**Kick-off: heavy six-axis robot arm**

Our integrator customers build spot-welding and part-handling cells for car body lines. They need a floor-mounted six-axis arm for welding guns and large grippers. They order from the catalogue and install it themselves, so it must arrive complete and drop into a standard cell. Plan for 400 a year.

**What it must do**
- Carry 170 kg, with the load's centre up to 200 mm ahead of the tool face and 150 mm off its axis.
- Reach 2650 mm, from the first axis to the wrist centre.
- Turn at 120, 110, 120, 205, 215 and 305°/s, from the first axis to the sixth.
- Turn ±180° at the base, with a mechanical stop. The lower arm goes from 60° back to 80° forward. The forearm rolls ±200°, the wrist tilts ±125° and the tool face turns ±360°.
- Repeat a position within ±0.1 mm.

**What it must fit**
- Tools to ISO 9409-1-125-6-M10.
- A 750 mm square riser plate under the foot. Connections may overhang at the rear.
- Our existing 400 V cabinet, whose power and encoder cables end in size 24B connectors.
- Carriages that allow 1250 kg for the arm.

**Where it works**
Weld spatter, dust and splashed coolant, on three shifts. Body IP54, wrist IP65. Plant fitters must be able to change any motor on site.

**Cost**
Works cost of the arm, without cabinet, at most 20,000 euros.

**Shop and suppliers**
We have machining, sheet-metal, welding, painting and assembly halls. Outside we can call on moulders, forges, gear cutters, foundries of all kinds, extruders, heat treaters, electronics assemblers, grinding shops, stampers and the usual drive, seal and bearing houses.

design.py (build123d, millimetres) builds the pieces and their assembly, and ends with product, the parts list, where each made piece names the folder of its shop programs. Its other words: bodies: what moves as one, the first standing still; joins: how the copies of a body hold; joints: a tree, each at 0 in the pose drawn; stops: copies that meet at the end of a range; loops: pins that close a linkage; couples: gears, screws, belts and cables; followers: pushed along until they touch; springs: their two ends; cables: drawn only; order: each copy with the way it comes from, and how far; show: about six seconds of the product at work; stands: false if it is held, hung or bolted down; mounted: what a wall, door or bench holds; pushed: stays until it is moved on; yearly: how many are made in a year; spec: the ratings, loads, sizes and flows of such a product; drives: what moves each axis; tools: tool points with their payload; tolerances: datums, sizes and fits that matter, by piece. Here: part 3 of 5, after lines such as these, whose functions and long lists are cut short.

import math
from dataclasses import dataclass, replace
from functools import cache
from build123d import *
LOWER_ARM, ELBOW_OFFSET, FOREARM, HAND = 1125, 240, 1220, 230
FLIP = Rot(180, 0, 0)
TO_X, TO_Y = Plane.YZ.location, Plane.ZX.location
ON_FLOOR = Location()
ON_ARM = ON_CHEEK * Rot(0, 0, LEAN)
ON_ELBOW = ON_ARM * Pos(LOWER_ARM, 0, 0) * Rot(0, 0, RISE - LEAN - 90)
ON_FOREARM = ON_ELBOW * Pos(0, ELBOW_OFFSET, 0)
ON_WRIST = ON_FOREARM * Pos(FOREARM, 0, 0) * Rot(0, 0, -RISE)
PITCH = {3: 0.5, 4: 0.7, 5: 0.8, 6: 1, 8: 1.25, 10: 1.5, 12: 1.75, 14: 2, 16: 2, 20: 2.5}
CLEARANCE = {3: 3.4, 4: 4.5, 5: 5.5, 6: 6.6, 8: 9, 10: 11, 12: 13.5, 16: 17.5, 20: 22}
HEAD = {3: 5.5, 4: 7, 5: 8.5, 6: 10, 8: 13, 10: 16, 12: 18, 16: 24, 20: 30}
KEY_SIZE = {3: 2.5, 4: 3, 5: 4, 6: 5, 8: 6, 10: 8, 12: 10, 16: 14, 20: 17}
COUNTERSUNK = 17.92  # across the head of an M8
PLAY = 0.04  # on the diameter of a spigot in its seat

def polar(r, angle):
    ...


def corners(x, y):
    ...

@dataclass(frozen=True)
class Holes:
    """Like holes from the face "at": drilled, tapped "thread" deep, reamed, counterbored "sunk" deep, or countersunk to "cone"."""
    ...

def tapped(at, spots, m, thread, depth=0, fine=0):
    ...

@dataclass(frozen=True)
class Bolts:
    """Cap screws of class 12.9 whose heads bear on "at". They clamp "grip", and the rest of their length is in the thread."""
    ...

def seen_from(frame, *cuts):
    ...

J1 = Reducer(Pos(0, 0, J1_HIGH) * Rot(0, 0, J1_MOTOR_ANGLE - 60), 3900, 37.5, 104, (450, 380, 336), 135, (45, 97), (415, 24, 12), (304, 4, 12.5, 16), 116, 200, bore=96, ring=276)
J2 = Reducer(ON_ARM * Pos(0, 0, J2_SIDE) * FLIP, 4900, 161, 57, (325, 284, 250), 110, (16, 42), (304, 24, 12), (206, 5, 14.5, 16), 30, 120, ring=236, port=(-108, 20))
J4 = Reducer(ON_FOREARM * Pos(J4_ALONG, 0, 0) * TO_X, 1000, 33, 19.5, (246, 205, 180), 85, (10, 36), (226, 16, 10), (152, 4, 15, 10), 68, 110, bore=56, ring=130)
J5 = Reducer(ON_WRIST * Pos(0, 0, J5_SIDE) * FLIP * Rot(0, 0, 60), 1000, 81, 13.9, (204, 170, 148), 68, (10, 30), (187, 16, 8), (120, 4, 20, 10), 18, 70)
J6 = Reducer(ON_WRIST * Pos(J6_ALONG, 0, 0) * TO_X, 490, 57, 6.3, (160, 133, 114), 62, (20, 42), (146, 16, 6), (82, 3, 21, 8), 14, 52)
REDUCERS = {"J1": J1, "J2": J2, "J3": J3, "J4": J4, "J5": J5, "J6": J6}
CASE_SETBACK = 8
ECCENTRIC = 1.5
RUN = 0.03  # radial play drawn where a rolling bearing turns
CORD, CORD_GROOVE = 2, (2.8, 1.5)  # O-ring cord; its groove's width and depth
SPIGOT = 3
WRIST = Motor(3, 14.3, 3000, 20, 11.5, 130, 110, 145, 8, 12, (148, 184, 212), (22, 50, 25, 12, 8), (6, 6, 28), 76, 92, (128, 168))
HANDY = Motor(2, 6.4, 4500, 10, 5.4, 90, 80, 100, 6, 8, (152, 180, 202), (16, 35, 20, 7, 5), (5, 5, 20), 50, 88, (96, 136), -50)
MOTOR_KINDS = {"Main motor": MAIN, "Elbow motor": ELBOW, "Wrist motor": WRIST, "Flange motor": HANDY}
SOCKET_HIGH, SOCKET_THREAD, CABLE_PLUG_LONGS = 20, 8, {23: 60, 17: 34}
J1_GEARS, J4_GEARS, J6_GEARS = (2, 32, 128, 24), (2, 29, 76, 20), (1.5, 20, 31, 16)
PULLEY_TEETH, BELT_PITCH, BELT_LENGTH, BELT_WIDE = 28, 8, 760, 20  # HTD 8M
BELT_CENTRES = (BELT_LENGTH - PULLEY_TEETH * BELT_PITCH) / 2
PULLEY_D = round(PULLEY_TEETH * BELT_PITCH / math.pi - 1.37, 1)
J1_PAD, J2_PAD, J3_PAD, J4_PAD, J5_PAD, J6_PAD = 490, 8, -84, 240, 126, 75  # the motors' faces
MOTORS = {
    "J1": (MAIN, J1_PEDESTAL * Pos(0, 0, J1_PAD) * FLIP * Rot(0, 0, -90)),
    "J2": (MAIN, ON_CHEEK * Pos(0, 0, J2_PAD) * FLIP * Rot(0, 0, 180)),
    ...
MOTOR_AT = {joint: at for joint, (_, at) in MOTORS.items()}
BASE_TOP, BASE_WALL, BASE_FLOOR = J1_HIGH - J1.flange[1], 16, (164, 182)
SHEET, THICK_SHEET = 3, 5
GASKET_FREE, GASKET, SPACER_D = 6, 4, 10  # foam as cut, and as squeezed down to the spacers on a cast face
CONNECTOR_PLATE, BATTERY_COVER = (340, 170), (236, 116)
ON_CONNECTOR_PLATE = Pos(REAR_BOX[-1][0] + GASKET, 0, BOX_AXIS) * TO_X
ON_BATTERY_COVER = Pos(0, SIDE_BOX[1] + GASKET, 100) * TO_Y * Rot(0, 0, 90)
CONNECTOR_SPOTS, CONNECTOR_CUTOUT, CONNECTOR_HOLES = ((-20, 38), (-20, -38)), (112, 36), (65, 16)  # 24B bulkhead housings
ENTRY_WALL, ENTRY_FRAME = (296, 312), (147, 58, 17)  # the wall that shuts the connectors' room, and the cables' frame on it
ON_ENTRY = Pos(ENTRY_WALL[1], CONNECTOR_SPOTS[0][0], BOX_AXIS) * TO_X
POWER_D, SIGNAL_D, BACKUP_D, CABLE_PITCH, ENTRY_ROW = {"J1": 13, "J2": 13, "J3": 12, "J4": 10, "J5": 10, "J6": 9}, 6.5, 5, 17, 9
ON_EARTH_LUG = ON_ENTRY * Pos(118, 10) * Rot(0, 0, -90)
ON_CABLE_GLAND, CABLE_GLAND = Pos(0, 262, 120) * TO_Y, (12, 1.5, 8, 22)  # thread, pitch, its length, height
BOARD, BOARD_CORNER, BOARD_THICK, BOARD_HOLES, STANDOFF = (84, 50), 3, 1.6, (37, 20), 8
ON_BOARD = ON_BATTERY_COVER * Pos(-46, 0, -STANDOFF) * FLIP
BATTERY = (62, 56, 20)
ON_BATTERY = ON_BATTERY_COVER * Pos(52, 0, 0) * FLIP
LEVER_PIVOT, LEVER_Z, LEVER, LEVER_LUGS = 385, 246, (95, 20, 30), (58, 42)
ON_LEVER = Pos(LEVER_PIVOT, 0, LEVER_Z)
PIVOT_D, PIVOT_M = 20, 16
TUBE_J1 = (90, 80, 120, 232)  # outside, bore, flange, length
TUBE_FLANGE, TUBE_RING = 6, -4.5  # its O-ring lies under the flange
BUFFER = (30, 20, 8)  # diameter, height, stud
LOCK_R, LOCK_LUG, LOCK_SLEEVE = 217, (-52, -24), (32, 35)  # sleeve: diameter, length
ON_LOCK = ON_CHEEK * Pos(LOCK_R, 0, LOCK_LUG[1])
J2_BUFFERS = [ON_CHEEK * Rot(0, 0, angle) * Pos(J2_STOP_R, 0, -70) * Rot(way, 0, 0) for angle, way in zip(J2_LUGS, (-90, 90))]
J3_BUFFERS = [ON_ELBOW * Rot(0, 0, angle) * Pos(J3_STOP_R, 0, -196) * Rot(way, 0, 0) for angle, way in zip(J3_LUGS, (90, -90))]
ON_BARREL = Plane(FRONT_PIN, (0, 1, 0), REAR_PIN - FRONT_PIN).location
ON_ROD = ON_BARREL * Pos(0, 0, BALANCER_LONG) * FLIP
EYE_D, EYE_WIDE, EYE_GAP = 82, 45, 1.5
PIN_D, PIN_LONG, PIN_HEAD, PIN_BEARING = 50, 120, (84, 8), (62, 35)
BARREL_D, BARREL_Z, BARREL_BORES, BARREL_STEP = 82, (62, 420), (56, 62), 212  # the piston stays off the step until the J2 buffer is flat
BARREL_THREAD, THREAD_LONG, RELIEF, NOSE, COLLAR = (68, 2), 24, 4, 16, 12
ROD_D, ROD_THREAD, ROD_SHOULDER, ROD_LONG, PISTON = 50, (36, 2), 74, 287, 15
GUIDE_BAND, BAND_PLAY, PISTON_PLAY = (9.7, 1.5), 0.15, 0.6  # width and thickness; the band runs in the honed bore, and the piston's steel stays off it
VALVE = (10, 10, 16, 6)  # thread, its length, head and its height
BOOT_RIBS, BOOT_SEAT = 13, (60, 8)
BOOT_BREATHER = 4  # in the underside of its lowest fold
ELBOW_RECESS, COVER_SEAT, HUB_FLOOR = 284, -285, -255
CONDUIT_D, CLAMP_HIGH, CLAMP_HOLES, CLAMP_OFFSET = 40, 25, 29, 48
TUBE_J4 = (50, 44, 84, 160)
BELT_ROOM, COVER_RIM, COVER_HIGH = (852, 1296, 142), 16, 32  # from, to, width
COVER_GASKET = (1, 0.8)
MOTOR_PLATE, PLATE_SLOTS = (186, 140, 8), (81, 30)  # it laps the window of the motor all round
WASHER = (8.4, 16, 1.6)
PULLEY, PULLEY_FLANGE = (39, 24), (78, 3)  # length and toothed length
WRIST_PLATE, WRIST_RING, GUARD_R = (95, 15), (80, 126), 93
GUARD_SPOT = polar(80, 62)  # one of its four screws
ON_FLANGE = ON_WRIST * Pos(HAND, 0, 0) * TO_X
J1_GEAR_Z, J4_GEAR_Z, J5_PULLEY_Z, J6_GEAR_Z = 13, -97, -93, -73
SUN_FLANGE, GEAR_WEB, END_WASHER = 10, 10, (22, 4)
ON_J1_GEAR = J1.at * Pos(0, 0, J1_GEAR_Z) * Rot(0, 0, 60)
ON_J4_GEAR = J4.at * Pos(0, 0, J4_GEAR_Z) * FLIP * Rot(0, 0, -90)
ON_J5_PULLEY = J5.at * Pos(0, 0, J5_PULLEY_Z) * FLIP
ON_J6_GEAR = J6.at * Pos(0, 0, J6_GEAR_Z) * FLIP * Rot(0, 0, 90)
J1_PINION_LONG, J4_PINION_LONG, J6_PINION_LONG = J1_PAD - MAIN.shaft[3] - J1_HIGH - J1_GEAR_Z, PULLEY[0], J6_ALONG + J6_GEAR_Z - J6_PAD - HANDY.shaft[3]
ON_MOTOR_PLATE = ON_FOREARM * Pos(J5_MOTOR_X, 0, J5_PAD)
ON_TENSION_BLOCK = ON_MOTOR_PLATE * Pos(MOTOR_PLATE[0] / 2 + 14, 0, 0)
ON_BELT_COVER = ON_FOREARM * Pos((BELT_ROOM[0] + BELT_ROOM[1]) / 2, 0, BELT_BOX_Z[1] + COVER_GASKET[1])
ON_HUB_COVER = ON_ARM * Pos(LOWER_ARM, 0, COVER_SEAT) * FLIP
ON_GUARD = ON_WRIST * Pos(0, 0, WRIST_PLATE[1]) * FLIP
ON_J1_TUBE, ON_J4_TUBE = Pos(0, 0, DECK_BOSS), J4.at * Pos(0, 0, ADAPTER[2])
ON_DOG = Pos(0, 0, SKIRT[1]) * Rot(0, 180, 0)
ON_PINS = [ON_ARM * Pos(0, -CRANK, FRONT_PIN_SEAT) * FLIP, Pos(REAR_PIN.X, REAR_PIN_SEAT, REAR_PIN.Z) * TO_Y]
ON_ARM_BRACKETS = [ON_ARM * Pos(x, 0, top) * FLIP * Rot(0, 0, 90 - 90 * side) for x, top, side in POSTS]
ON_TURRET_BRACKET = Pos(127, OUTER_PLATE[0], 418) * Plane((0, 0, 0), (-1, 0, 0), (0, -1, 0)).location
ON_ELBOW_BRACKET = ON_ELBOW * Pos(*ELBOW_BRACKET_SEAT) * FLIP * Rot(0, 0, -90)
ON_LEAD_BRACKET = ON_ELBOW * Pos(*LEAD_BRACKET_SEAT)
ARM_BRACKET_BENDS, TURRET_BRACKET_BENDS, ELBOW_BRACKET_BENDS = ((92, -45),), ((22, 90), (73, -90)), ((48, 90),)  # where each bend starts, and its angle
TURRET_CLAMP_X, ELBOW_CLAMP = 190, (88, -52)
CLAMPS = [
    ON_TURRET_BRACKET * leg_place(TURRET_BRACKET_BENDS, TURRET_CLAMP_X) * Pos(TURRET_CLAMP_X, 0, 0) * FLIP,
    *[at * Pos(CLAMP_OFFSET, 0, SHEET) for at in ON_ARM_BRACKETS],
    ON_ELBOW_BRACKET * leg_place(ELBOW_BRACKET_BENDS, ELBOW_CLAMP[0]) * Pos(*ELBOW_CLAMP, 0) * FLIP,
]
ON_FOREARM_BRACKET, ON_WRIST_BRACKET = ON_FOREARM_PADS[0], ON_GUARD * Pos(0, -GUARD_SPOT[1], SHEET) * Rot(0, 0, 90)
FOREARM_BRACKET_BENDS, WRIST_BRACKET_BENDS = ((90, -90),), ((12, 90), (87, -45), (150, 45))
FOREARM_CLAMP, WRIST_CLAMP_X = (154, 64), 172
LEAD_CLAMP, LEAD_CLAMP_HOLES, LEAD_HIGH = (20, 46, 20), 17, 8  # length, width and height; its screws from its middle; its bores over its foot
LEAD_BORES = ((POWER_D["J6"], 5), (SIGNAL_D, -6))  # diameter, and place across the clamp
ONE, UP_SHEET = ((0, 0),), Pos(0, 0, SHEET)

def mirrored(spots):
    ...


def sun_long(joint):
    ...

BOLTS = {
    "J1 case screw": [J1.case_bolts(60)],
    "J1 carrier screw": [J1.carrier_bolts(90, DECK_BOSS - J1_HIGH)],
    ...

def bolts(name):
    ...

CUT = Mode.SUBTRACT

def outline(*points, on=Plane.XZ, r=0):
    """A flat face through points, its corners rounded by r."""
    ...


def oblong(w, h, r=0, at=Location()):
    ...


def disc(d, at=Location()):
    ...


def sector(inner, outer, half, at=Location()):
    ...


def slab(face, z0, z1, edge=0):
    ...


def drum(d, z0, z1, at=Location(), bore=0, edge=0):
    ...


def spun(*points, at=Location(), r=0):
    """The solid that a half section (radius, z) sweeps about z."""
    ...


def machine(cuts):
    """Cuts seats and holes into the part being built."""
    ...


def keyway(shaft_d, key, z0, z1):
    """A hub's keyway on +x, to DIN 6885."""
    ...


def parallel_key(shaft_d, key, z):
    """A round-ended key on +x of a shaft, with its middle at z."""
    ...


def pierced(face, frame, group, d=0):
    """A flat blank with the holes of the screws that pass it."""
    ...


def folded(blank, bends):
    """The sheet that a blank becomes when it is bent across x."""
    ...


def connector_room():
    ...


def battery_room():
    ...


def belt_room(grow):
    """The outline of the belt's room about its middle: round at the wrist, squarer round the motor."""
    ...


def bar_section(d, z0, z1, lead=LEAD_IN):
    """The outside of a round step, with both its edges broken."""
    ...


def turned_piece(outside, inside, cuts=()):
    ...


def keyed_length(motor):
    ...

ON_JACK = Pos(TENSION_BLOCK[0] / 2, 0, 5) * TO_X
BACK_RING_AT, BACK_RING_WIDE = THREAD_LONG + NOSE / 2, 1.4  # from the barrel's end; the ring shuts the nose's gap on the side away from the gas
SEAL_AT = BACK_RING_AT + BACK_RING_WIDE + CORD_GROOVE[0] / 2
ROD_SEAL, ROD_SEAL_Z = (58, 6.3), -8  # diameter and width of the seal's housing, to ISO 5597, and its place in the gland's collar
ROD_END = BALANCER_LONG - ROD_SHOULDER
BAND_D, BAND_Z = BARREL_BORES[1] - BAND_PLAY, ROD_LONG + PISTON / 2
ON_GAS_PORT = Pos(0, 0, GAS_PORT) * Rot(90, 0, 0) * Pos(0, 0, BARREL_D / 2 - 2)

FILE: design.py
def pin_section():
    r = (PIN_D - 0.03) / 2
    return [(r - 1.5, -PIN_LONG), (r, 3 - PIN_LONG), (r, 0), *bar_section(PIN_HEAD[0], 0, PIN_HEAD[1], 0.5)]


def pin_cuts():
    puller = tapped(Pos(0, 0, PIN_HEAD[1]), ONE, 8, 14)
    return [*seen_from(ON_PINS[0], bolts("Pin screw").through(PIN_HEAD[1] - 3, 1)), puller]


@cache
def make_balancer_pin():
    return turned_piece(pin_section(), [(0, -PIN_LONG), (0, PIN_HEAD[1])], pin_cuts())


# ---------------------------------------------------------------- Sheet pieces: a flat blank, then bends and tapped holes
def sheet(blank, thick=SHEET, cuts=()):
    with BuildPart() as piece:
        extrude(blank, thick, (0, 0, 1))
        machine(cuts)
    return piece.part


def tapped_sheet(frame, name, thick=SHEET):
    return seen_from(frame, *[group.tapped(thick + 3, thick + 5) for group in BOLTS[name]])


def hub_cover_blank():
    return pierced(disc(ELBOW_RECESS - 10), ON_HUB_COVER, bolts("Hub cover screw"))


def make_hub_cover():
    return sheet(hub_cover_blank())


def guard_blank():
    face = (disc(2 * GUARD_R) & oblong(200, 200, at=Pos(-32, 0))).face()
    return face.fillet_2d(8, face.vertices().group_by(Axis.X)[-1]).cut(*[disc(CLEARANCE[6], Pos(*spot)) for spot in corners(*GUARD_SPOT)]).face()


def make_lead_guard():
    return sheet(guard_blank())


@cache
def make_pulley_flange():
    return sheet(washer_blank(PULLEY_FLANGE[0]))


def washer_blank(d):
    return disc(d).cut(disc(CLEARANCE[8])).face()


PINION_WASHER_D = 32


def make_pinion_washer():
    return sheet(washer_blank(PINION_WASHER_D))


def connector_plate_blank():
    face = oblong(*CONNECTOR_PLATE, 8).cut(*[oblong(*CONNECTOR_CUTOUT, 3, Pos(*spot)) for spot in CONNECTOR_SPOTS]).face()
    return pierced(face, ON_CONNECTOR_PLATE, bolts("Connector plate screw"))


def connector_plate_cuts():
    return tapped_sheet(ON_CONNECTOR_PLATE, "Connector screw", THICK_SHEET)


def make_connector_plate():
    return sheet(connector_plate_blank(), THICK_SHEET, connector_plate_cuts())


def connector_gasket_blank():
    return pierced(oblong(*CONNECTOR_PLATE, 8).cut(connector_room()).face(), ON_CONNECTOR_PLATE, bolts("Connector plate screw"), SPACER_D)


def make_connector_gasket():
    return sheet(connector_gasket_blank(), GASKET_FREE)


STANDOFF_SHANK = 4.2
STANDOFFS = [ON_BOARD * Pos(*spot, -STANDOFF - SHEET) for spot in corners(*BOARD_HOLES)]


def battery_cover_blank():
    return pierced(oblong(*BATTERY_COVER, 8), ON_BATTERY_COVER, bolts("Battery cover screw"))


def battery_cover_cuts():
    return [*tapped_sheet(ON_BATTERY_COVER, "Battery screw"), *seen_from(ON_BATTERY_COVER, Holes(ON_BOARD * Pos(0, 0, -STANDOFF), corners(*BOARD_HOLES), STANDOFF_SHANK, SHEET + 1, ream=True))]


def make_battery_cover():
    return sheet(battery_cover_blank(), cuts=battery_cover_cuts())


def battery_gasket_blank():
    return pierced(oblong(*BATTERY_COVER, 8).cut(battery_room()).face(), ON_BATTERY_COVER, bolts("Battery cover screw"), SPACER_D)


def make_battery_gasket():
    return sheet(battery_gasket_blank(), GASKET_FREE)


def belt_gasket_blank():
    return pierced(belt_room(COVER_RIM).cut(belt_room(0)).face(), ON_BELT_COVER, bolts("Belt cover screw"))


def make_belt_gasket():
    return sheet(belt_gasket_blank(), COVER_GASKET[0])


def bracket_blank(points, foot, clamp, apart=(0, CLAMP_HOLES)):
    """A clamp bracket's blank: the holes of its foot's screws, and those "apart" to each side of the clamp that stands at clamp."""
    holes = [disc(CLEARANCE[foot.m], Pos(*spot)) for spot in foot.spots] + [disc(CLEARANCE[5], Pos(Vector(clamp) + Vector(apart) * way)) for way in (1, -1)]
    return outline(*points, on=Plane.XY, r=4).cut(*holes).face()


def arm_bracket_blank():
    half = ((-76, 16), (-40, 16), (-14, 38), (66, 38), (84, 26), (116, 26))
    return bracket_blank([*mirrored(half), *half[::-1]], bolts("Arm bracket screw"), (CLAMP_OFFSET, 0))


@cache
def make_arm_bracket():
    return folded(arm_bracket_blank(), ARM_BRACKET_BENDS)


def turret_bracket_blank():
    return bracket_blank(((-12, -36), (254, -36), (254, 36), (-12, 36)), bolts("Turret bracket screw"), (TURRET_CLAMP_X, 0))


def make_turret_bracket():
    return folded(turret_bracket_blank(), TURRET_BRACKET_BENDS)


def elbow_bracket_blank():
    return bracket_blank(((-14, -31), (66, -31), (66, -92), (112, -92), (112, -6), (70, 31), (-14, 31)), bolts("Elbow bracket screw"), ELBOW_CLAMP)


def make_elbow_bracket():
    return folded(elbow_bracket_blank(), ELBOW_BRACKET_BENDS)


def lead_bracket_blank():
    face = outline((-24, -12), (40, -12), (104, -36), (112, 40), (40, 12), (-24, 12), on=Plane.XY, r=6)
    return pierced(face.cut(disc(20, Pos(86, 2))).face(), ON_LEAD_BRACKET, bolts("Lead bracket screw"))


def make_lead_bracket():
    return sheet(lead_bracket_blank())

def forearm_bracket_blank():
    points = ((-30, -10), (34, -10), (80, 40), (110, 40), (126, 52), (180, 52), (180, 76), (128, 76), (106, 60), (68, 60), (22, 10), (-30, 10))
    return bracket_blank(points, bolts("Forearm bracket screw"), FOREARM_CLAMP, (LEAD_CLAMP_HOLES, 0))


def make_forearm_bracket():
    return folded(forearm_bracket_blank(), FOREARM_BRACKET_BENDS)


def wrist_bracket_blank():
    half = ((-10, 47), (28, 47), (72, 25), (182, 25))
    return bracket_blank([*mirrored(half), *half[::-1]], BOLTS["Guard screw"][1], (WRIST_CLAMP_X, 0), (0, LEAD_CLAMP_HOLES))


def make_wrist_bracket():
    return folded(wrist_bracket_blank(), WRIST_BRACKET_BENDS)


def make_battery_board():
    return sheet(oblong(*BOARD, BOARD_CORNER).cut(*[disc(3.2, Pos(*spot)) for spot in corners(*BOARD_HOLES)]).face(), BOARD_THICK)


# ---------------------------------------------------------------- Bought: the reducers' parts, without their teeth, pins and rollers
def layers(unit):
    """Depths of the planets' room, the discs' room and the two main bearings."""
    at = lambda *parts: tuple(-round(part * unit.length) for part in parts)
    return at(0.44, 0.3), at(0.76, 0.44), at(0.42, 0.27), at(0.92, 0.77)


def case_wall(unit):
    return (unit.spigot_d - unit.carrier_d) / 2


def main_bearing(unit, play=0):
    (low, high), thick = layers(unit)[2], case_wall(unit)
    return drum(unit.carrier_d + round(thick), -play, high - low + play, bore=unit.carrier_d - round(0.3 * thick) - 2 * play)


def main_bearing_places(unit):
    return [Pos(0, 0, low) for low, _ in layers(unit)[2:]]


def shaft_seal(shaft_d, d, z0, z1):
    """Drawn free: its lip is pressed back by the shaft."""
    lip = shaft_d / 2 - (d - shaft_d) / 14
    return spun((d / 2, z0), (d / 2, z1), (shaft_d / 2, z1), (lip, z1 - 1.5), (lip, z0 + 1.5), (shaft_d / 2, z0))


def output_seal(unit):
    return shaft_seal(unit.carrier_d, unit.carrier_d + round(0.7 * case_wall(unit)), -CASE_SETBACK - 6, -CASE_SETBACK - 1)


def case_holes(joint):
    unit, group = REDUCERS[joint], bolts(f"{joint} case screw")
    return seen_from(unit.at, group.tapped() if unit is J2 else group.through(group.m, 0.1))[0]


def case_ring_z(unit):
    return -unit.flange[1] - 8


def make_reducer_case(joint):
    unit = REDUCERS[joint]
    (front, back), ring_z = unit.flange, case_ring_z(unit)
    with BuildPart() as case:
        add(spun((0, 4 - unit.length), *bar_section(unit.spigot_d - PLAY, 4 - unit.length, -CASE_SETBACK), (0, -CASE_SETBACK)))
        add(spun((0, -back), *bar_section(unit.flange_d, -back, -front), (0, -front)))
        add(drum(unit.carrier_d + 1, -unit.length, 0), mode=CUT)
        add(drum(unit.carrier_d + round(0.8 * case_wall(unit)), *layers(unit)[1]), mode=CUT)  # the ring of pins
        add([output_seal(unit), *[main_bearing(unit).moved(at) for at in main_bearing_places(unit)]], mode=CUT)
        add(drum(unit.spigot_d + 1, ring_z - CORD_GROOVE[0] / 2, ring_z + CORD_GROOVE[0] / 2, bore=unit.spigot_d - 2 * CORD_GROOVE[1]), mode=CUT)
        machine([case_holes(joint)])
    return case.part


def posts(unit, grow=0):
    """The carrier's three posts, through which its screws go."""
    circle, count, step, m = unit.carrier_holes
    half = step * (count - 1) / 2 + math.degrees((0.8 * m + grow) / (circle / 2))
    return [sector(circle / 2 - 0.9 * m - grow, min(circle / 2 + 0.9 * m, unit.carrier_d / 2 - 5) + grow, half, Rot(0, 0, 120 * k)) for k in range(3)]


def crank_places(unit):
    return [Pos(*polar(unit.crank_circle / 2, 60 + 120 * k)) for k in range(3)]


def crank_d(unit):
    return round(0.1 * unit.carrier_d)


def journal_d(joint):
    """The input shaft where it runs in the carrier; J2 and J3 carry theirs on the motor."""
    return {"J1": J1.sun_d, "J2": 50, "J3": 50, "J4": J4.sun_d, "J5": WRIST.shaft[2], "J6": HANDY.shaft[2]}[joint]


def input_bearing(joint, play=0):
    return drum(journal_d(joint) + 10, -play, 7 + play, bore=journal_d(joint) - 2 - 2 * play)


def input_bearing_places(unit):
    return [Pos(0, 0, layers(unit)[0][1] + 2), Pos(0, 0, 3 - unit.length)]


def carrier_holes(joint):
    unit = REDUCERS[joint]
    group = bolts("Flange screw" if unit is J6 else f"{joint} carrier screw")
    return seen_from(unit.at, group.through(group.m, 0.1) if unit is J2 else group.tapped())[0]


def make_reducer_carrier(joint):
    unit = REDUCERS[joint]
    planets, discs, *_ = layers(unit)
    with BuildPart() as carrier:
        add(spun((0, -unit.length), *bar_section(unit.carrier_d - PLAY, -unit.length, 0), (0, 0)))
        add(drum(unit.carrier_d + 2, *discs).cut(*[slab(post, *discs) for post in posts(unit)]), mode=CUT)
        add([main_bearing(unit, RUN).moved(at) for at in main_bearing_places(unit)], mode=CUT)
        add([drum(unit.crank_circle - unit.sun_d + 2, *planets, at) for at in crank_places(unit)], mode=CUT)
        add([drum(crank_d(unit), -unit.length, planets[1] + 6, at) for at in crank_places(unit)], mode=CUT)
        add(drum(journal_d(joint) + 3, -unit.length, 0 if unit.bore else planets[1] + 13), mode=CUT)
        if joint not in ("J2", "J3"):
            add([input_bearing(joint).moved(at) for at in input_bearing_places(unit)], mode=CUT)
        if unit.ring:
            add(drum(unit.ring + CORD + CORD_GROOVE[0], -CORD_GROOVE[1], 0, bore=unit.ring + CORD - CORD_GROOVE[0]), mode=CUT)
        if unit.port:
            add(drum(10, discs[1] - 1, 0, Pos(*unit.port)), mode=CUT)
        machine([carrier_holes(joint)])
    return carrier.part


def disc_thick(unit):
    low, high = layers(unit)[1]
    return (high - low) / 2 - 1


def disc_places(unit):
    return [Pos(way * ECCENTRIC, 0, layers(unit)[1][0] + 0.5 + k * (disc_thick(unit) + 1)) for k, way in enumerate((1, -1))]


def make_cycloid_disc(joint):
    unit = REDUCERS[joint]
    rim = disc(unit.carrier_d + round(0.8 * case_wall(unit)) - 2 * ECCENTRIC - 0.6)
    face = rim.cut(disc(journal_d(joint) + 2 * ECCENTRIC + 2), *posts(unit, ECCENTRIC + 0.5), *[disc(crank_d(unit) + 5, at) for at in crank_places(unit)])
    return slab(face.face(), 0, disc_thick(unit))


def make_crankshaft(joint):
    unit = REDUCERS[joint]
    low, high = layers(unit)[0]
    with BuildPart() as crank:
        add(drum(crank_d(unit), 1 - unit.length, high + 6))
        add(drum(unit.crank_circle - unit.sun_d - 1, low + 0.5, high - 0.5))  # the planet gear
        add([drum(crank_d(unit) + 5, 0, disc_thick(unit), at) for at in disc_places(unit)])
    return crank.part


def sun_end_holes(joint):
    name = {"J1": "J1 gear screw", "J4": "J4 gear screw", "J5": "Pulley screw", "J6": "J6 gear screw"}[joint]
    group = BOLTS[name][-1]
    return seen_from(SUN_AT[joint], replace(group.tapped(SUN_FLANGE), depth=SUN_FLANGE) if REDUCERS[joint].bore else group.tapped())[0]


SUN_AT = {"J1": ON_J1_GEAR * Pos(0, 0, -J1_GEAR_Z), "J4": ON_J4_GEAR * FLIP * Pos(0, 0, -J4_GEAR_Z), "J5": J5.at, "J6": ON_J6_GEAR * FLIP * Pos(0, 0, -J6_GEAR_Z)}
SUN_KEYS = {"J5": (WRIST.shaft[0], WRIST.key, J5_PULLEY_Z - 19), "J6": (HANDY.shaft[0], (5, 5, 12), J6_GEAR_Z - 7.5)}


def make_sun_shaft(joint):
    """The input of J1, J4, J5 and J6, which runs in the carrier on two bearings."""
    unit = REDUCERS[joint]
    (low, high), d = layers(unit)[0], journal_d(joint)
    with BuildPart() as sun:
        if unit is J1:
            add([drum(d - PLAY, 1 - unit.length, J1_GEAR_Z + 8), drum(152, J1_GEAR_Z - SUN_FLANGE, J1_GEAR_Z)])
        elif unit is J4:
            add([drum(d - PLAY, J4_GEAR_Z - 8, high + 12), drum(98, J4_GEAR_Z, J4_GEAR_Z + SUN_FLANGE)])
        else:
            shoulder, seat = (J5_PULLEY_Z, PULLEY[0] - 1) if unit is J5 else (J6_GEAR_Z, J6_GEARS[3] - 1)
            add([drum(d, shoulder, high + 11), drum(SUN_KEYS[joint][0] - 0.02, shoulder - seat, shoulder)])
            add([drum(d + 1, low - 0.2, high + 0.2, bore=unit.sun_d), parallel_key(*SUN_KEYS[joint])], mode=CUT)
        if unit.bore:
            add(drum(unit.bore, -200, 50), mode=CUT)
        add([input_bearing(joint, RUN).moved(at) for at in input_bearing_places(unit)], mode=CUT)
        machine([sun_end_holes(joint)])
    return sun.part


def make_input_gear(joint):
    """The input of J2 and J3, keyed on the motor's shaft; z = 0 is the shaft's collar."""
    motor, unit, long = MOTORS[joint][0], REDUCERS[joint], sun_long(joint)
    seat = motor.shaft[1] - motor.shaft[3]
    with BuildPart() as gear:
        add([drum(journal_d(joint), 0, seat + 6), drum(unit.sun_d, 0, long)])
        add([drum(motor.shaft[0], 0, seat + 1), drum(CLEARANCE[motor.shaft[4]], 0, long), keyway(motor.shaft[0], motor.key, 0, keyed_length(motor))], mode=CUT)
    return gear.part


# ---------------------------------------------------------------- Bought: the servo motors' parts
def motor_rooms(motor):
    """Bearing width, and the ends of the stator's room and of the brake."""
    wide, (frame, rear, _) = round(motor.square / 12), motor.lengths
    return wide, (wide + 6 - frame, -wide - 10), (4 - rear + (rear - frame) // 4, -frame - 2)


def motor_bearing(motor, play=0):
    return drum(2 * motor.shaft[2], -play, motor_rooms(motor)[0] + play, bore=motor.shaft[2] - 2 * play)


def motor_bearing_places(motor):
    return [Pos(0, 0, -6 - motor_rooms(motor)[0]), Pos(0, 0, 3 - motor.lengths[0])]


def motor_seal(motor):
    return shaft_seal(motor.shaft[2], motor.shaft[2] + 14, -3, SPIGOT)


def motor_ring_d(motor):
    return round(motor.spigot_d + 4)


def stator_d(motor):
    return round(0.84 * motor.square)


def socket_threads(motor):
    return [at * Pos(m / 2 + 1.5, 0, SOCKET_HIGH) * TO_X for at, m in zip(motor.sockets(), motor.plug_sizes())]


@cache
def make_motor_housing(motor):
    half, (frame, rear, cap) = motor.square / 2, motor.lengths
    _, stator, brake = motor_rooms(motor)
    notch, ease = round(motor.circle / 2 / math.sqrt(2) - HEAD[motor.m] / 2 - 1.5), round(motor.square / 22)
    quarter = ((half, notch - ease), (half - ease, notch), (notch + 2, notch), (notch, notch + 2), (notch, half - ease), (notch - ease, half))
    octagon = lambda flat, corner: outline(*[Vector(p).rotate(Axis.Z, 90 * k) for k in range(4) for p in ((flat, corner), (corner, flat))], on=Plane.XY, r=3)
    with BuildPart() as housing:
        add(slab(oblong(motor.square, motor.square, ease), -motor.flange, 0))
        add(drum(motor.spigot_d - PLAY, 0, SPIGOT))
        add(slab(outline(*[Vector(p).rotate(Axis.Z, 90 * k) for k in range(4) for p in quarter], on=Plane.XY), -frame, -motor.flange))
        add(slab(octagon(half, 2 * notch - half + 2), -rear, -frame, edge=1))
        add(slab(octagon(motor.cap / 2, min(0.36 * motor.cap, 2 * notch - motor.cap / 2)), -cap, 2 - rear, edge=2))
        for at, mouth, m in zip(motor.sockets(), socket_threads(motor), motor.plug_sizes()):
            add([slab(oblong(26, 26, 3), -1, 4).moved(at), drum(m + 2, 0, SOCKET_HIGH + m / 2 + 3, at, edge=2), drum(m, -m / 2, SOCKET_THREAD, mouth)])
        add([drum(stator_d(motor), *stator), drum(motor.shaft[2] + 9, -rear, SPIGOT), motor_seal(motor), *[motor_bearing(motor).moved(at) for at in motor_bearing_places(motor)]], mode=CUT)
        add([drum(round(0.7 * motor.square), *brake), drum(ENCODER_D, 3 - cap, brake[0])], mode=CUT)
        add(drum(motor_ring_d(motor) + CORD + CORD_GROOVE[0], -CORD_GROOVE[1], 0, bore=motor_ring_d(motor) + CORD - CORD_GROOVE[0]), mode=CUT)
        machine([motor.bolts(Location(), 0).through(past=0.1)])
    return housing.part


ENCODER_D = 60


def stack(motor):
    low, high = motor_rooms(motor)[1]
    return low + motor.square // 12, high - motor.square // 12


@cache
def make_motor_stator(motor):
    low, high = motor_rooms(motor)[1]
    with BuildPart() as stator:
        add(drum(stator_d(motor), *stack(motor), bore=motor.rotor_d + 1.2))
        add(drum(stator_d(motor) - 6, low + 1, high - 1, bore=motor.rotor_d + 6, edge=3))  # the windings' ends
    return stator.part


def motor_key_z(motor):
    return (motor.shaft[1] + motor.shaft[3]) / 2


def make_motor_key(motor):
    return parallel_key(motor.shaft[0], motor.key, motor_key_z(motor))


def shaft_thread(motor):
    return tapped(Pos(0, 0, motor.shaft[1]), ONE, motor.shaft[4], 2.4 * motor.shaft[4])


def code_disc_z(motor):
    return 12 - motor.lengths[2]


@cache
def make_motor_rotor(motor):
    shaft_d, long, collar_d, collar, _ = motor.shaft
    front, rear = (at.position.Z for at in motor_bearing_places(motor))
    with BuildPart() as rotor:
        add([drum(shaft_d - 0.02, 0, long), drum(collar_d - 2 * RUN, motor_rooms(motor)[2][0] + 1, collar), drum(10, code_disc_z(motor), 0)])
        add([drum(collar_d + 6, rear + motor_rooms(motor)[0] + RUN, front - RUN), drum(motor.rotor_d, *stack(motor))])
        add(make_motor_key(motor), mode=CUT)
        machine([shaft_thread(motor)])
    return rotor.part


@cache
def make_motor_brake(motor):
    return drum(round(0.7 * motor.square), *motor_rooms(motor)[2], bore=motor.shaft[2] + 1)


@cache
def make_code_disc():
    return drum(40, 0, 2, bore=10)


@cache
def make_encoder_board():
    with BuildPart() as board:
        add(drum(ENCODER_D, 0, 1.6))
        add([slab(oblong(14, 14), 1.6, 3), slab(oblong(8, 6, at=Pos(17, 0)), 1.6, 5)])  # its chip and its reading head
    return board.part


# ---------------------------------------------------------------- Bought: standard parts
@cache
def make_screw(m, length):
    with BuildPart() as screw:
        add(spun((0, -length), (m / 2 - 0.5, -length), (m / 2, 0.5 - length), (m / 2, 0), (HEAD[m] / 2, 0), (HEAD[m] / 2, 0.9 * m), (HEAD[m] / 2 - 0.1 * m, m), (0, m)))
        with BuildSketch(Plane.XY.offset(m)):
            RegularPolygon(KEY_SIZE[m] / 2, 6, major_radius=False)
        extrude(amount=-0.55 * m, mode=CUT)
    return screw.part


@cache
def make_countersunk_screw(m, length):
    with BuildPart() as screw:
        add(spun((0, -length), (m / 2 - 0.5, -length), (m / 2, 0.5 - length), (m / 2, (m - COUNTERSUNK) / 2), (COUNTERSUNK / 2, 0), (0, 0)))
        with BuildSketch():
            RegularPolygon(2.5, 6, major_radius=False)
        extrude(amount=-3, mode=CUT)
    return screw.part


@cache
def make_set_screw(m, length):
    with BuildPart() as screw:
        add(spun((0, -length), *bar_section(m, -length, 0, 0.5), (0, 0)))
        with BuildSketch():
            RegularPolygon(m / 4, 6, major_radius=False)
        extrude(amount=-0.4 * m, mode=CUT)
    return screw.part


@cache
def make_o_ring(bore):
    return Solid.make_torus((bore + CORD) / 2, CORD / 2)


def make_lip_seal(bore, d, wide):
    return spun((d / 2, 0), (d / 2, wide), (bore / 2 + 1, wide), (bore / 2, wide / 2), (bore / 2, 1), (bore / 2 + 2, 1), (bore / 2 + 3, wide - 2), (d / 2 - 2, wide - 2), (d / 2 - 2, 0))


def make_belt():
    # Its back alone, without the teeth
    return slab(oblong(BELT_CENTRES + PULLEY_D + 5.2, PULLEY_D + 5.2, 99).cut(oblong(BELT_CENTRES + PULLEY_D, PULLEY_D, 99)).face(), 0, BELT_WIDE)


@cache
def make_cable_plug(m):
    r, long = m / 2 + 2.5, CABLE_PLUG_LONGS[m]
    with BuildPart() as plug:
        revolve(outline((0, 9), (m / 2, 9), (m / 2, 0), (r, 0), (r, 12), (r - 1.5, 13), (r - 1.5, long - 9), (r - 0.5, long - 8), (r - 0.5, long - 2), (r - 3, long), (0, long)), Axis.Z)
    return plug.part


@cache
def make_buffer():
    d, high, stud = BUFFER
    return spun((0, -12), (stud / 2, -12), (stud / 2, 0), (d / 2, 0), (d / 2, 4), (d / 2 - 3, high - 2), (d / 2 - 5, high), (0, high))


def make_shoulder_screw():
    long = LEVER[2] + 0.3
    with BuildPart() as screw:
        revolve(outline((0, -22), (PIVOT_M / 2, -22), (PIVOT_M / 2, 0), (PIVOT_D / 2 - 0.03, 0), (PIVOT_D / 2 - 0.03, long), (15, long), (15, long + 13), (14, long + 14), (0, long + 14)), Axis.Z)
        with BuildSketch(Plane.XY.offset(long + 14)):
            RegularPolygon(5, 6, major_radius=False)
        extrude(amount=-8, mode=CUT)
    return screw.part


def make_boot():
    """From the rear eye's shoulder to the gland."""
    long = ROD_END - BARREL_Z[1] - COLLAR
    cuff, grip, neck_r = long - BOOT_SEAT[1], 0.47 * BOOT_SEAT[0], 0.47 * ROD_D  # both cuffs are stretched on
    step = (cuff - 12) / BOOT_RIBS
    folds = [p for k in range(BOOT_RIBS) for p in ((33, 12 + k * step), (40, 12 + (k + 0.35) * step), (40, 12 + (k + 0.65) * step))] + [(33, cuff)]
    bellows = spun((neck_r, 0), (31, 0), *folds, (33, long), (grip, long), (grip, cuff + 1), *[(r - 2.5, z) for r, z in folds[::-1]], (neck_r, 10))
    return bellows.cut(drum(BOOT_BREATHER, 0, BARREL_D / 2, Pos(0, 0, 12 + step / 2) * TO_Y))


def make_rod_seal():
    """From its heel. The lips point at the gas, and press on the rod and on the floor of the groove."""
    # Its anti-extrusion ring is drawn as part of the heel
    r, floor, high, squeeze = ROD_D / 2, ROD_SEAL[0] / 2, ROD_SEAL[1] - 0.6, 0.25
    return spun((r, 0), (floor, 0), (floor, high / 2), (floor + squeeze, high - 0.5), (floor - 1, high), ((r + floor) / 2, high / 2), (r + 1, high), (r - squeeze, high - 0.5), (r, high / 2))


def make_guide_band():
    # Its scarf cut is left off
    wide, thick = GUIDE_BAND
    return drum(BAND_D, -wide / 2, wide / 2, bore=BAND_D - 2 * thick)


def make_back_ring(bore):
    # Its scarf cut is left off
    return drum(bore, 0, BACK_RING_WIDE, bore=bore - 2 * CORD_GROOVE[1])


def make_gas_valve():
    m, long, head, high = VALVE
    return spun((0, -long), (m / 2, -long), (m / 2, 0), (head / 2, 0), (head / 2, high - 1), (head / 2 - 1, high), (0, high))


def entry_spot(k, row):
    """Where the k-th cable passes the frame: row is -1 for power, 1 for the encoders and the battery."""
    return CABLE_PITCH * (k - 2.5) if k < len(MOTORS) else CONNECTOR_CUTOUT[0] / 2 - 4, row * ENTRY_ROW


def make_cable_entry():
    grommets = [(d, entry_spot(k, row)) for row, sizes in ((-1, POWER_D.values()), (1, [SIGNAL_D] * len(MOTORS) + [BACKUP_D])) for k, d in enumerate(sizes)]
    with BuildPart() as frame:
        add(slab(oblong(*ENTRY_FRAME[:2], 5), 0, ENTRY_FRAME[2]))
        add([drum(d, 0, ENTRY_FRAME[2], Pos(*spot)) for d, spot in grommets], mode=CUT)
        machine(seen_from(ON_ENTRY, bolts("Entry screw").through(past=0.1)))
    return frame.part


def make_cable_gland():
    m, _, long, high = CABLE_GLAND
    with BuildPart() as gland:
        revolve(outline((BACKUP_D / 2, -long), (m / 2, -long), (m / 2, 5.5), (8.35, 5.5), (8.35, 16), (7.9, 17), (m / 2, high), (BACKUP_D / 2, high)), Axis.Z)
        with BuildSketch():
            RegularPolygon(7.5, 6, major_radius=False)
            Circle(BACKUP_D / 2, mode=CUT)
        extrude(amount=3.5)
    return gland.part


def clamp_holes():
    return tapped(Location() * FLIP, ((0, CLAMP_HOLES), (0, -CLAMP_HOLES)), 5, 11, 13)


@cache
def make_conduit_clamp():
    on_bore = Pos(0, 0, CLAMP_HIGH) * TO_X
    with BuildPart() as clamp:
        add(slab(oblong(30, 2 * CLAMP_HOLES + 12, 4), 0, 17))
        add([drum(48, -15, 15, on_bore), *[drum(50, x - 3, x + 3, on_bore * Pos(0, 0.5)) for x in (-12, 0, 12)]])
        add(drum(CONDUIT_D, -20, 20, on_bore), mode=CUT)
        machine([clamp_holes()])
    return clamp.part


def lead_clamp_holes():
    return tapped(Pos(0, 0, LEAD_HIGH) * FLIP, bolts("Lead clamp screw").spots, 5, LEAD_CLAMP[2] - LEAD_HIGH)


def make_lead_clamp():
    """The screws pass its foot and draw its cap down, so that the rubber in its bores grips both leads."""
    # Foot, cap and rubber are drawn as one, shut
    long, wide, high = LEAD_CLAMP
    with BuildPart() as clamp:
        add(slab(oblong(long, wide, 4), 0, high))
        add([drum(d, -long, long, Pos(0, y, LEAD_HIGH) * TO_X) for d, y in LEAD_BORES], mode=CUT)
        machine([Holes(FLIP, lead_clamp_holes().spots, CLEARANCE[5], LEAD_HIGH - 1), lead_clamp_holes()])
    return clamp.part


@cache
def make_wear_ring():
    """Its ribs sit in the conduit's grooves."""
    return Solid.make_sphere(29).cut(drum(CONDUIT_D - 4, -40, 40), drum(70, -0.5, 0.5, bore=55))


@cache
def make_connector():
    long, wide = CONNECTOR_CUTOUT
    with BuildPart() as connector:
        add([slab(oblong(140, 43, 4), 0, 5), slab(oblong(120, 43, 5), 0, 28), slab(oblong(long - 4, wide - 4, 3), -20, 0)])
        add(slab(oblong(110, 34, 3), 12, 28), mode=CUT)
        add([drum(2.5, 12, 24, Pos(6.7 * (k - 5.5), y)) for k in range(12) for y in (7, -7)])
        machine([Bolts(Pos(0, 0, 5), corners(*CONNECTOR_HOLES), 4, 10, 5).through(past=0.1)])
    return connector.part


def make_earth_lug():
    return slab(oblong(26, 11, 5.5, Pos(7.5, 0)).cut(disc(6.4)).face(), 0, 1)


def make_battery():
    long, wide, high = BATTERY
    with BuildPart() as battery:
        add([slab(oblong(long, wide, 4), 0, high), slab(oblong(16, wide + 26, 4), 0, 3)])
        machine(seen_from(ON_BATTERY, bolts("Battery screw").through(past=0.1)))
    return battery.part


@cache
def make_standoff():
    return drum(STANDOFF_SHANK, 0, STANDOFF + SHEET, bore=3)


# ---------------------------------------------------------------- The pieces, and the body and place of each copy
YELLOW, BLACK, BRIGHT, DARK, ZINC = "#f0a818 paint", "black paint", "steel", "blackened steel", "zinc steel"
IRON, GEAR_STEEL, ALLOY, C45, PLATE_STEEL, NBR = "ductile iron", "case-hardening steel 16MnCr5", "alloy steel 42CrMo4", "steel C45", "mild steel S235", "rubber NBR"
LINKS = ("base", "turret", "lower arm", "elbow", "forearm", "wrist", "flange")
PARENT = dict(zip(REDUCERS, LINKS))
CHILD = dict(zip(REDUCERS, LINKS[1:]))
CASE_ON, CARRIER_ON = {**PARENT, "J3": "elbow"}, {**CHILD, "J3": "lower arm"}
MOTOR_ON = {**CASE_ON, "J1": "turret"}
PAINTED_OVER = ("Dog screw", "J3 case screw", "J4 case screw", "Forearm screw", "J5 case screw", "J6 case screw", "Connector plate screw", "Battery cover screw")
SPINNING = ("J1 gear screw", "J1 pinion screw", "J2 input screw", "J3 input screw", "J4 gear screw", "J6 pinion screw")
SEALING = ("J4 tube screw", "Motor plate screw", "J5 motor screw", "Connector screw", "Battery screw")
PIECES, PLACES, FITTED, RINGS = {}, {}, {}, {}


def made(name, material, finish, *places, **words):
    PIECES[name], PLACES[name] = {"folder": name.lower().replace(" ", "_"), "material": material, "finish": finish, **words}, places


def bought(name, title, *places, **words):
    PIECES[name], PLACES[name] = {"bought": title, **words}, places


def steel_part(name, title, grams, *places, finish=BRIGHT, **words):
    bought(name, title, *places, material="steel", finish=finish, grams=round(grams), **words)


def soft_part(name, title, grams, *places, material=NBR, **words):
    bought(name, title, *places, material=material, finish="black rubber", grams=grams, **words)


def listed_as(name):
    """Thread lock holds the screws that spin, squeeze rubber or clamp less than their diameter, and seals those whose holes go through a wall. The earth's stays bare."""
    short = bolts(name).grip < bolts(name).m and name != "Earth screw"
    return f"{name}, thread lock" if short or name in (*SPINNING, *SEALING, "Lead clamp screw") else name


def screws(name, *bodies, standard="ISO4762"):
    bought(listed_as(name), f"{standard} M{bolts(name).m}x{bolts(name).length}", *[(body, at) for body, group in zip(bodies, BOLTS[name]) for at in group.places()], finish=YELLOW if name in PAINTED_OVER else DARK)


def o_ring(name, bore, *places):
    bought(name, f"ORING {bore}x{CORD}", *places)
    RINGS[name] = bore


def screw_of(name):
    return make_screw(bolts(name).m, bolts(name).length)


def ring_of(name):
    return make_o_ring(RINGS[name])


def on(body, *places):
    return [(body, at) for at in places]


def xyz(point):
    return [round(value, 4) for value in point]


def way_of(frame, *local):
    return Plane(frame).from_local_coords(local) - frame.position


def thread(male, d, at, z0, z1, pitch=0):
    return {"male": male, "d": d, "pitch": pitch or PITCH[d], "from": xyz((at * Pos(0, 0, z0)).position), "to": xyz((at * Pos(0, 0, z1)).position)}


def threads_of(holes):
    return [thread(False, holes.d, at, 0, -holes.thread, holes.pitch) for at in holes.places() if holes.thread]


HERE = Location()
GEARS = {"J1": (J1_GEARS, ON_J1_GEAR), "J4": (J4_GEARS, ON_J4_GEAR), "J6": (J6_GEARS, ON_J6_GEAR)}


def rotor_at(joint):
    """A rotor that carries a pinion stands with a gap toward its wheel's tooth."""
    if joint not in GEARS:
        return MOTOR_AT[joint]
    (_, teeth, _, _), wheel = GEARS[joint]
    toward = (MOTOR_AT[joint].inverse() * wheel).position
    return MOTOR_AT[joint] * Rot(0, 0, math.degrees(math.atan2(toward.Y, toward.X)) + 180 / teeth)


def on_collar(joint, up=0):
    return f"{joint} rotor", rotor_at(joint) * Pos(0, 0, MOTORS[joint][0].shaft[3] + up)


# Links and covers
made("Base", IRON, YELLOW, ("base", ON_FLOOR))
made("Turret", IRON, YELLOW, ("turret", ON_FLOOR))
made("Lower arm", IRON, YELLOW, ("lower arm", ON_ARM))
made("Elbow housing", IRON, YELLOW, ("elbow", ON_ELBOW))
made("J4 adapter", C45, YELLOW, ("forearm", J4.at))
made("Forearm", IRON, YELLOW, ("forearm", ON_FOREARM))
made("Wrist body", IRON, YELLOW, ("wrist", ON_WRIST))
made("Tool flange", ALLOY, DARK, ("flange", ON_FLANGE))
made("Belt cover", "aluminium A356", YELLOW, ("forearm", ON_BELT_COVER))
made("Belt gasket", NBR, "black rubber", ("forearm", ON_BELT_COVER * Pos(0, 0, -sum(COVER_GASKET) / 2)))
made("Hub cover", PLATE_STEEL, YELLOW, ("lower arm", ON_HUB_COVER))
made("Lead guard", PLATE_STEEL, BLACK, ("wrist", ON_GUARD))

# Gear stages and the J5 belt
made("J1 pinion", GEAR_STEEL, BRIGHT, on_collar("J1"))
made("J1 centre gear", GEAR_STEEL, BRIGHT, ("J1 input", ON_J1_GEAR))
made("J4 pinion", GEAR_STEEL, BRIGHT, on_collar("J4"))
made("Pinion washer", PLATE_STEEL, DARK, on_collar("J4", J4_PINION_LONG))
made("J4 centre gear", GEAR_STEEL, BRIGHT, ("J4 input", ON_J4_GEAR))
made("J6 pinion", GEAR_STEEL, BRIGHT, on_collar("J6"))
made("J6 gear", GEAR_STEEL, BRIGHT, ("J6 input", ON_J6_GEAR))
steel_part("J6 gear washer", "shaft end washer 6.6 x {} x {}".format(*END_WASHER), 11, ("J6 input", ON_J6_GEAR * Pos(0, 0, J6_GEARS[3])))
made("Pulley", C45, DARK, on_collar("J5"), ("J5 input", ON_J5_PULLEY))
made("Pulley flange", PLATE_STEEL, DARK, on_collar("J5", PULLEY[0]), ("J5 input", ON_J5_PULLEY * Pos(0, 0, PULLEY[0])))
soft_part("Belt", f"toothed belt HTD {BELT_LENGTH}-8M-{BELT_WIDE}, pitch 8 mm", 90, ("forearm", ON_MOTOR_PLATE * Pos(BELT_CENTRES / 2, 0, WRIST.shaft[3] + PULLEY[0] - (PULLEY[1] + BELT_WIDE) / 2)), material="rubber CR")
made("Motor plate", PLATE_STEEL, DARK, ("forearm", ON_MOTOR_PLATE))
bought("Motor plate washer", "ISO7089 M8", *on("forearm", *[at * Pos(0, 0, -WASHER[2]) for at in bolts("Motor plate screw").places()]))
made("Tension block", C45, DARK, ("forearm", ON_TENSION_BLOCK))
JACK_LONG = 25
bought("Jack screw, thread lock", f"ISO4026 M6x{JACK_LONG}", ("forearm", ON_MOTOR_PLATE * Pos(MOTOR_PLATE[0] / 2 + JACK_LONG, 0, ON_JACK.position.Z) * TO_X))

# Cable tubes and the seals that run on them
made("J1 cable tube", C45, DARK, ("turret", ON_J1_TUBE))
made("J4 cable tube", C45, DARK, ("forearm", ON_J4_TUBE))
o_ring("J1 tube O-ring", TUBE_J1[0] - 3, ("turret", ON_J1_TUBE * Pos(0, 0, TUBE_RING)))
o_ring("J4 tube O-ring", TUBE_J4[0] - 3, ("forearm", ON_J4_TUBE * Pos(0, 0, TUBE_RING)))
LIP_SEALS = {
    "J1 tube seal": ((TUBE_J1[0], TUBE_J1[0] + 20, 12), "base", Pos(0, 0, BASE_FLOOR[1]) * FLIP),
    "J4 tube seal": ((TUBE_J4[0], TUBE_J4[0] + 15, 8), "elbow", ON_FOREARM * Pos(J4_PAD + 8, 0) * TO_X * FLIP),
    "J5 input seal": ((WRIST.shaft[2], 40, 7), "forearm", ON_FOREARM * Pos(FOREARM, 0, J5_PAD + 1)),
}
for name, (sizes, body, at) in LIP_SEALS.items():
    soft_part(name, "radial shaft seal DIN 3760 A {}x{}x{} FKM".format(*sizes), sizes[1] // 3, (body, at), material="rubber FKM")

# Stops
made("Stop dog", "structural steel S355", YELLOW, ("turret", ON_DOG))
made("Stop lever", C45, YELLOW, ("stop lever", ON_LEVER))
steel_part("Lock sleeve", "spacer sleeve {} x {} x {}".format(CLEARANCE[20], *LOCK_SLEEVE), 117, ("turret", ON_LOCK), finish=ZINC)
steel_part("Lever pivot, thread lock", f"shoulder screw ISO 7379 {PIVOT_D} x {LEVER[2]} M{PIVOT_M}", 180, ("base", ON_LEVER), finish=DARK, threads=[thread(True, PIVOT_M, HERE, 0, -22)])
bought("Buffer", "polyurethane stop buffer {} x {} with M{} stud".format(*BUFFER), *on("turret", *J2_BUFFERS), *on("elbow", *J3_BUFFERS), material="TPU", finish="#e0a020 plastic", grams=25, threads=[thread(True, BUFFER[2], HERE, 0, -12)])

# Balancer: its three large threads are set with thread lock, and 15 ml of oil go in before the gas, to wet the seal, the gland and the band
ON_GLAND, ON_PISTON_ROD = ON_BARREL * Pos(0, 0, BARREL_Z[1]) * FLIP, ON_ROD * Pos(0, 0, ROD_SHOULDER)
barrel_thread = lambda male, at, z0: thread(male, BARREL_THREAD[0], at, z0, THREAD_LONG, BARREL_THREAD[1])
made("Balancer barrel", ALLOY, BLACK, ("barrel", ON_BARREL), threads=[barrel_thread(False, at, 0) for at in (Pos(0, 0, BARREL_Z[0]), Pos(0, 0, BARREL_Z[1]) * FLIP)])
made("Front eye", ALLOY, BLACK, ("barrel", ON_BARREL), threads=[barrel_thread(True, Pos(0, 0, BARREL_Z[0]), RELIEF)])
made("Balancer gland", IRON, BLACK, ("barrel", ON_GLAND), threads=[barrel_thread(True, HERE, RELIEF)])
made("Balancer rod", ALLOY, "chrome", ("rod", ON_PISTON_ROD), threads=[thread(True, ROD_THREAD[0], HERE, -RELIEF, -THREAD_LONG, ROD_THREAD[1])])
made("Rear eye", ALLOY, BLACK, ("rod", ON_ROD), threads=[thread(False, ROD_THREAD[0], HERE, ROD_SHOULDER, ROD_SHOULDER - THREAD_LONG - 1, ROD_THREAD[1])])
made("Balancer pin", GEAR_STEEL, DARK, ("lower arm", ON_PINS[0]), ("turret", ON_PINS[1]))
steel_part("Pin bearing", "needle roller bearing NK {}/{}".format(PIN_D, PIN_BEARING[1]), 230, *[(body, at * TO_X * Pos(0, 0, -PIN_BEARING[1] / 2)) for body, at in (("barrel", ON_BARREL), ("rod", ON_ROD))])
PIN_SEAL = (PIN_D, PIN_BEARING[0], (EYE_WIDE - PIN_BEARING[1]) // 2)
soft_part("Pin seal", "needle bearing seal G {}x{}x{}".format(*PIN_SEAL), 6, *[(body, at * TO_X * side * Pos(0, 0, EYE_WIDE / 2) * FLIP) for body, at in (("barrel", ON_BARREL), ("rod", ON_ROD)) for side in (HERE, FLIP)])
PLUG_RINGS = [bore - 2 * CORD_GROOVE[1] for bore in BARREL_BORES]
o_ring("Front eye O-ring", PLUG_RINGS[0], ("barrel", ON_BARREL * Pos(0, 0, BARREL_Z[0] + SEAL_AT)))
o_ring("Gland O-ring", PLUG_RINGS[1], ("barrel", ON_GLAND * Pos(0, 0, SEAL_AT)))
for name, ring, bore, at in zip(("Front eye", "Gland"), PLUG_RINGS, BARREL_BORES, (ON_BARREL * Pos(0, 0, BARREL_Z[0]), ON_GLAND)):
    bought(f"{name} back-up ring", f"back-up ring {ring} x {bore} x {BACK_RING_WIDE}, glass-filled PTFE, scarf cut, 400 bar", ("barrel", at * Pos(0, 0, BACK_RING_AT)), material="PTFE", finish="white plastic", grams=1, flexible=True)
bought("Rod seal", "U-cup rod seal {} x {} x {}, polyurethane with anti-extrusion ring, 400 bar".format(ROD_D, *ROD_SEAL), ("barrel", ON_GLAND * Pos(0, 0, ROD_SEAL_Z)), material="TPU", finish="blue plastic", grams=4)
bought("Guide band", "piston guide band {} x {} for a {} bore, bronze-filled PTFE, scarf cut".format(*GUIDE_BAND, BARREL_BORES[1]), ("rod", ON_PISTON_ROD * Pos(0, 0, BAND_Z)), material="PTFE", finish="brown plastic", grams=8, flexible=True)
soft_part("Boot", f"rod bellows {ROD_D} x 80, {BOOT_RIBS} folds, with breather", 210, ("rod", ON_PISTON_ROD), material="rubber CR")
steel_part("Gas valve", "nitrogen filling valve M10 with bonded seal and cap, 400 bar", 15, ("barrel", ON_BARREL * ON_GAS_PORT), finish=BLACK, threads=[thread(True, VALVE[0], HERE, 0, -VALVE[1])])

for joint, unit in REDUCERS.items():
    title = f"{'hollow ' * bool(unit.bore)}cycloidal reducer {unit.flange_d} x {unit.length}, tapped {'case' if unit is J2 else 'carrier'}, ratio {unit.ratio}, {unit.torque} N m"
    case, carrier = CASE_ON[joint], CARRIER_ON[joint]
    part = lambda name, share, *places, **words: steel_part(f"{joint} {name}", title, 1000 * unit.kg * share, *places, **words)
    part("reducer case", 0.24, (case, unit.at), finish=YELLOW, threads=threads_of(case_holes(joint)))
    part("reducer carrier", 0.46, (carrier, unit.at), finish=DARK, threads=threads_of(carrier_holes(joint)))
    part("main bearing", 0.023, *on(case, *[unit.at * at for at in main_bearing_places(unit)]))
    part("cycloid disc", 0.087, *on(carrier, *[unit.at * at for at in disc_places(unit)]))
    part("crankshaft", 0.016, *on(carrier, *[unit.at * at for at in crank_places(unit)]))
    soft_part(f"{joint} output seal", title, unit.carrier_d // 5, (case, unit.at), material="rubber FKM")
    if joint in SUN_AT:
        part("sun shaft", 0.05 if unit.bore else 0.025, (f"{joint} input", SUN_AT[joint]), threads=threads_of(sun_end_holes(joint)))
        part("input bearing", 0.0015, *on(carrier, *[unit.at * at for at in input_bearing_places(unit)]))
    else:
        part("input gear", 0.015, on_collar(joint))
    o_ring(f"{joint} case O-ring", unit.spigot_d - 3, (case, unit.at * Pos(0, 0, case_ring_z(unit))))
    if unit.ring:
        o_ring(f"{joint} carrier O-ring", unit.ring, (carrier, unit.at * Pos(0, 0, -CORD_GROOVE[1] / 2)))
    if joint in SUN_KEYS:
        steel_part(f"{joint} input key", "parallel key DIN 6885 A {}x{}x{}".format(*SUN_KEYS[joint][1]), 0.007 * math.prod(SUN_KEYS[joint][1]), (f"{joint} input", SUN_AT[joint]))

# Motors
for kind, motor in MOTOR_KINDS.items():
    joints = [joint for joint in MOTORS if MOTORS[joint][0] is motor]
    title = f"AC servo motor 400 V {motor.kw} kW {motor.torque} N m, {motor.rpm} rpm at most, 24 V brake {motor.brake} N m, 23 bit multi-turn absolute encoder"
    fixed = lambda *places: [(MOTOR_ON[joint], MOTOR_AT[joint] * at) for joint in joints for at in places]
    turning = lambda at: [(f"{joint} rotor", rotor_at(joint) * at) for joint in joints]
    grams = lambda share: round(1000 * motor.kg * share)
    bought(f"{kind} housing", title, *fixed(HERE), material="aluminium", finish="#26272a paint", grams=grams(0.25), threads=[thread(True, m, at, 0, SOCKET_THREAD, 1) for at, m in zip(socket_threads(motor), motor.plug_sizes())])
    steel_part(f"{kind} stator", title, grams(0.36), *fixed(HERE), finish="copper")
    steel_part(f"{kind} rotor", title, grams(0.27), *turning(HERE), threads=threads_of(shaft_thread(motor)))
    steel_part(f"{kind} bearing", title, grams(0.015), *fixed(*motor_bearing_places(motor)))
    steel_part(f"{kind} brake", title, grams(0.085), *fixed(HERE), finish=ZINC)
    bought(f"{kind} encoder board", title, *fixed(Pos(0, 0, 3 - motor.lengths[2])), material="FR4", finish="green plastic", grams=12)
    bought(f"{kind} code disc", title, *turning(Pos(0, 0, code_disc_z(motor))), material="glass", finish="clear", grams=6)
    soft_part(f"{kind} seal", title, 10, *fixed(HERE), material="rubber FKM")
    steel_part(f"{kind} key", "parallel key DIN 6885 A {}x{}x{}".format(*motor.key), 0.0075 * math.prod(motor.key), *turning(HERE))
    o_ring(f"{kind} O-ring", motor_ring_d(motor), *[(MOTOR_ON[joint], MOTOR_AT[joint] * Pos(0, 0, -CORD_GROOVE[1] / 2)) for joint in joints if joint != "J5"])
    FITTED.update({joint: (kind, copy) for copy, joint in enumerate(joints, 1)})
PLUG_AT = {joint: [at * socket for socket in socket_threads(motor)] for joint, (motor, at) in MOTORS.items()}
for name, k, m, poles in (("Power plug", 0, 23, "6 poles, 630 V 30 A"), ("Wrist power plug", 0, 17, "7 poles, 630 V 14 A"), ("Encoder plug", 1, 17, "8 poles, screened")):
    places = [(MOTOR_ON[joint], PLUG_AT[joint][k]) for joint, (motor, _) in MOTORS.items() if motor.plug_sizes()[k] == m]
    bought(name, f"keyed circular plug M{m} with cable clamp, {poles}", *places, material="zinc", finish=BLACK, grams=round(m * CABLE_PLUG_LONGS[m] / 12), threads=[thread(False, m, HERE, 0, 9, 1)])

# Connector box and encoder battery
squeezed = Pos(0, 0, -(GASKET + GASKET_FREE) / 2)
made("Connector plate", PLATE_STEEL, YELLOW, ("base", ON_CONNECTOR_PLATE))
made("Connector gasket", "foam", "black rubber", ("base", ON_CONNECTOR_PLATE * squeezed))
ON_CONNECTORS = [ON_CONNECTOR_PLATE * Pos(*spot, THICK_SHEET) for spot in CONNECTOR_SPOTS]
bought("Power connector", "heavy-duty bulkhead connector size 24B, 36 poles + PE, 690 V 40 A, IP65", ("base", ON_CONNECTORS[1]), material="aluminium", finish="grey paint", grams=330)
bought("Encoder connector", "heavy-duty bulkhead connector size 24B, 46 poles, screened, IP65", ("base", ON_CONNECTORS[0]), material="aluminium", finish="grey paint", grams=310)
bought("Cable entry", "split cable entry frame size 24 with gasket and grommets, IP54, with strain relief", ("base", ON_ENTRY), material="PA6", finish="black plastic", grams=130)
bought("Cable gland", f"GLAND M{CABLE_GLAND[0]}", ("base", ON_CABLE_GLAND))
SPACERS = [at * Pos(0, 0, -bolts(name).grip) for name in ("Connector plate screw", "Battery cover screw") for at in bolts(name).places()]
steel_part("Spacer", f"spacer sleeve {CLEARANCE[6]} x {SPACER_D} x {GASKET}", 1.4, *on("base", *SPACERS), finish=ZINC)
bought("Earth lug", "serrated ring terminal M6 for 6 mm2 protective earth", ("base", ON_EARTH_LUG), material="copper", finish="tin", grams=2)
made("Battery cover", PLATE_STEEL, YELLOW, ("base", ON_BATTERY_COVER))
made("Battery gasket", "foam", "black rubber", ("base", ON_BATTERY_COVER * squeezed))
made("Battery board", "FR4", "green plastic", ("base", ON_BOARD))
bought("Standoff", f"STANDOFF M3x{STANDOFF + SHEET}", *on("base", *STANDOFFS))
bought("Battery", "encoder battery pack 3.6 V 7.8 Ah, three ER14505 primary cells, with lead and keyed plug", ("base", ON_BATTERY), material="PP", finish="black plastic", grams=80)

# Conduit brackets and clamps
CLAMP_BODIES = ("turret", "lower arm", "lower arm", "elbow")
made("Turret bracket", PLATE_STEEL, BLACK, ("turret", ON_TURRET_BRACKET))
made("Arm bracket", PLATE_STEEL, BLACK, *on("lower arm", *ON_ARM_BRACKETS))
made("Elbow bracket", PLATE_STEEL, BLACK, ("elbow", ON_ELBOW_BRACKET))
made("Lead bracket", PLATE_STEEL, ZINC, ("elbow", ON_LEAD_BRACKET))
bought("Conduit clamp", f"conduit clamp for {CONDUIT_D} mm corrugated conduit, M5 inserts", *zip(CLAMP_BODIES, CLAMPS), material="PA6", finish="black plastic", grams=45, threads=threads_of(clamp_holes()))
made("Forearm bracket", PLATE_STEEL, BLACK, ("forearm", ON_FOREARM_BRACKET))
made("Wrist bracket", PLATE_STEEL, BLACK, ("wrist", ON_WRIST_BRACKET))
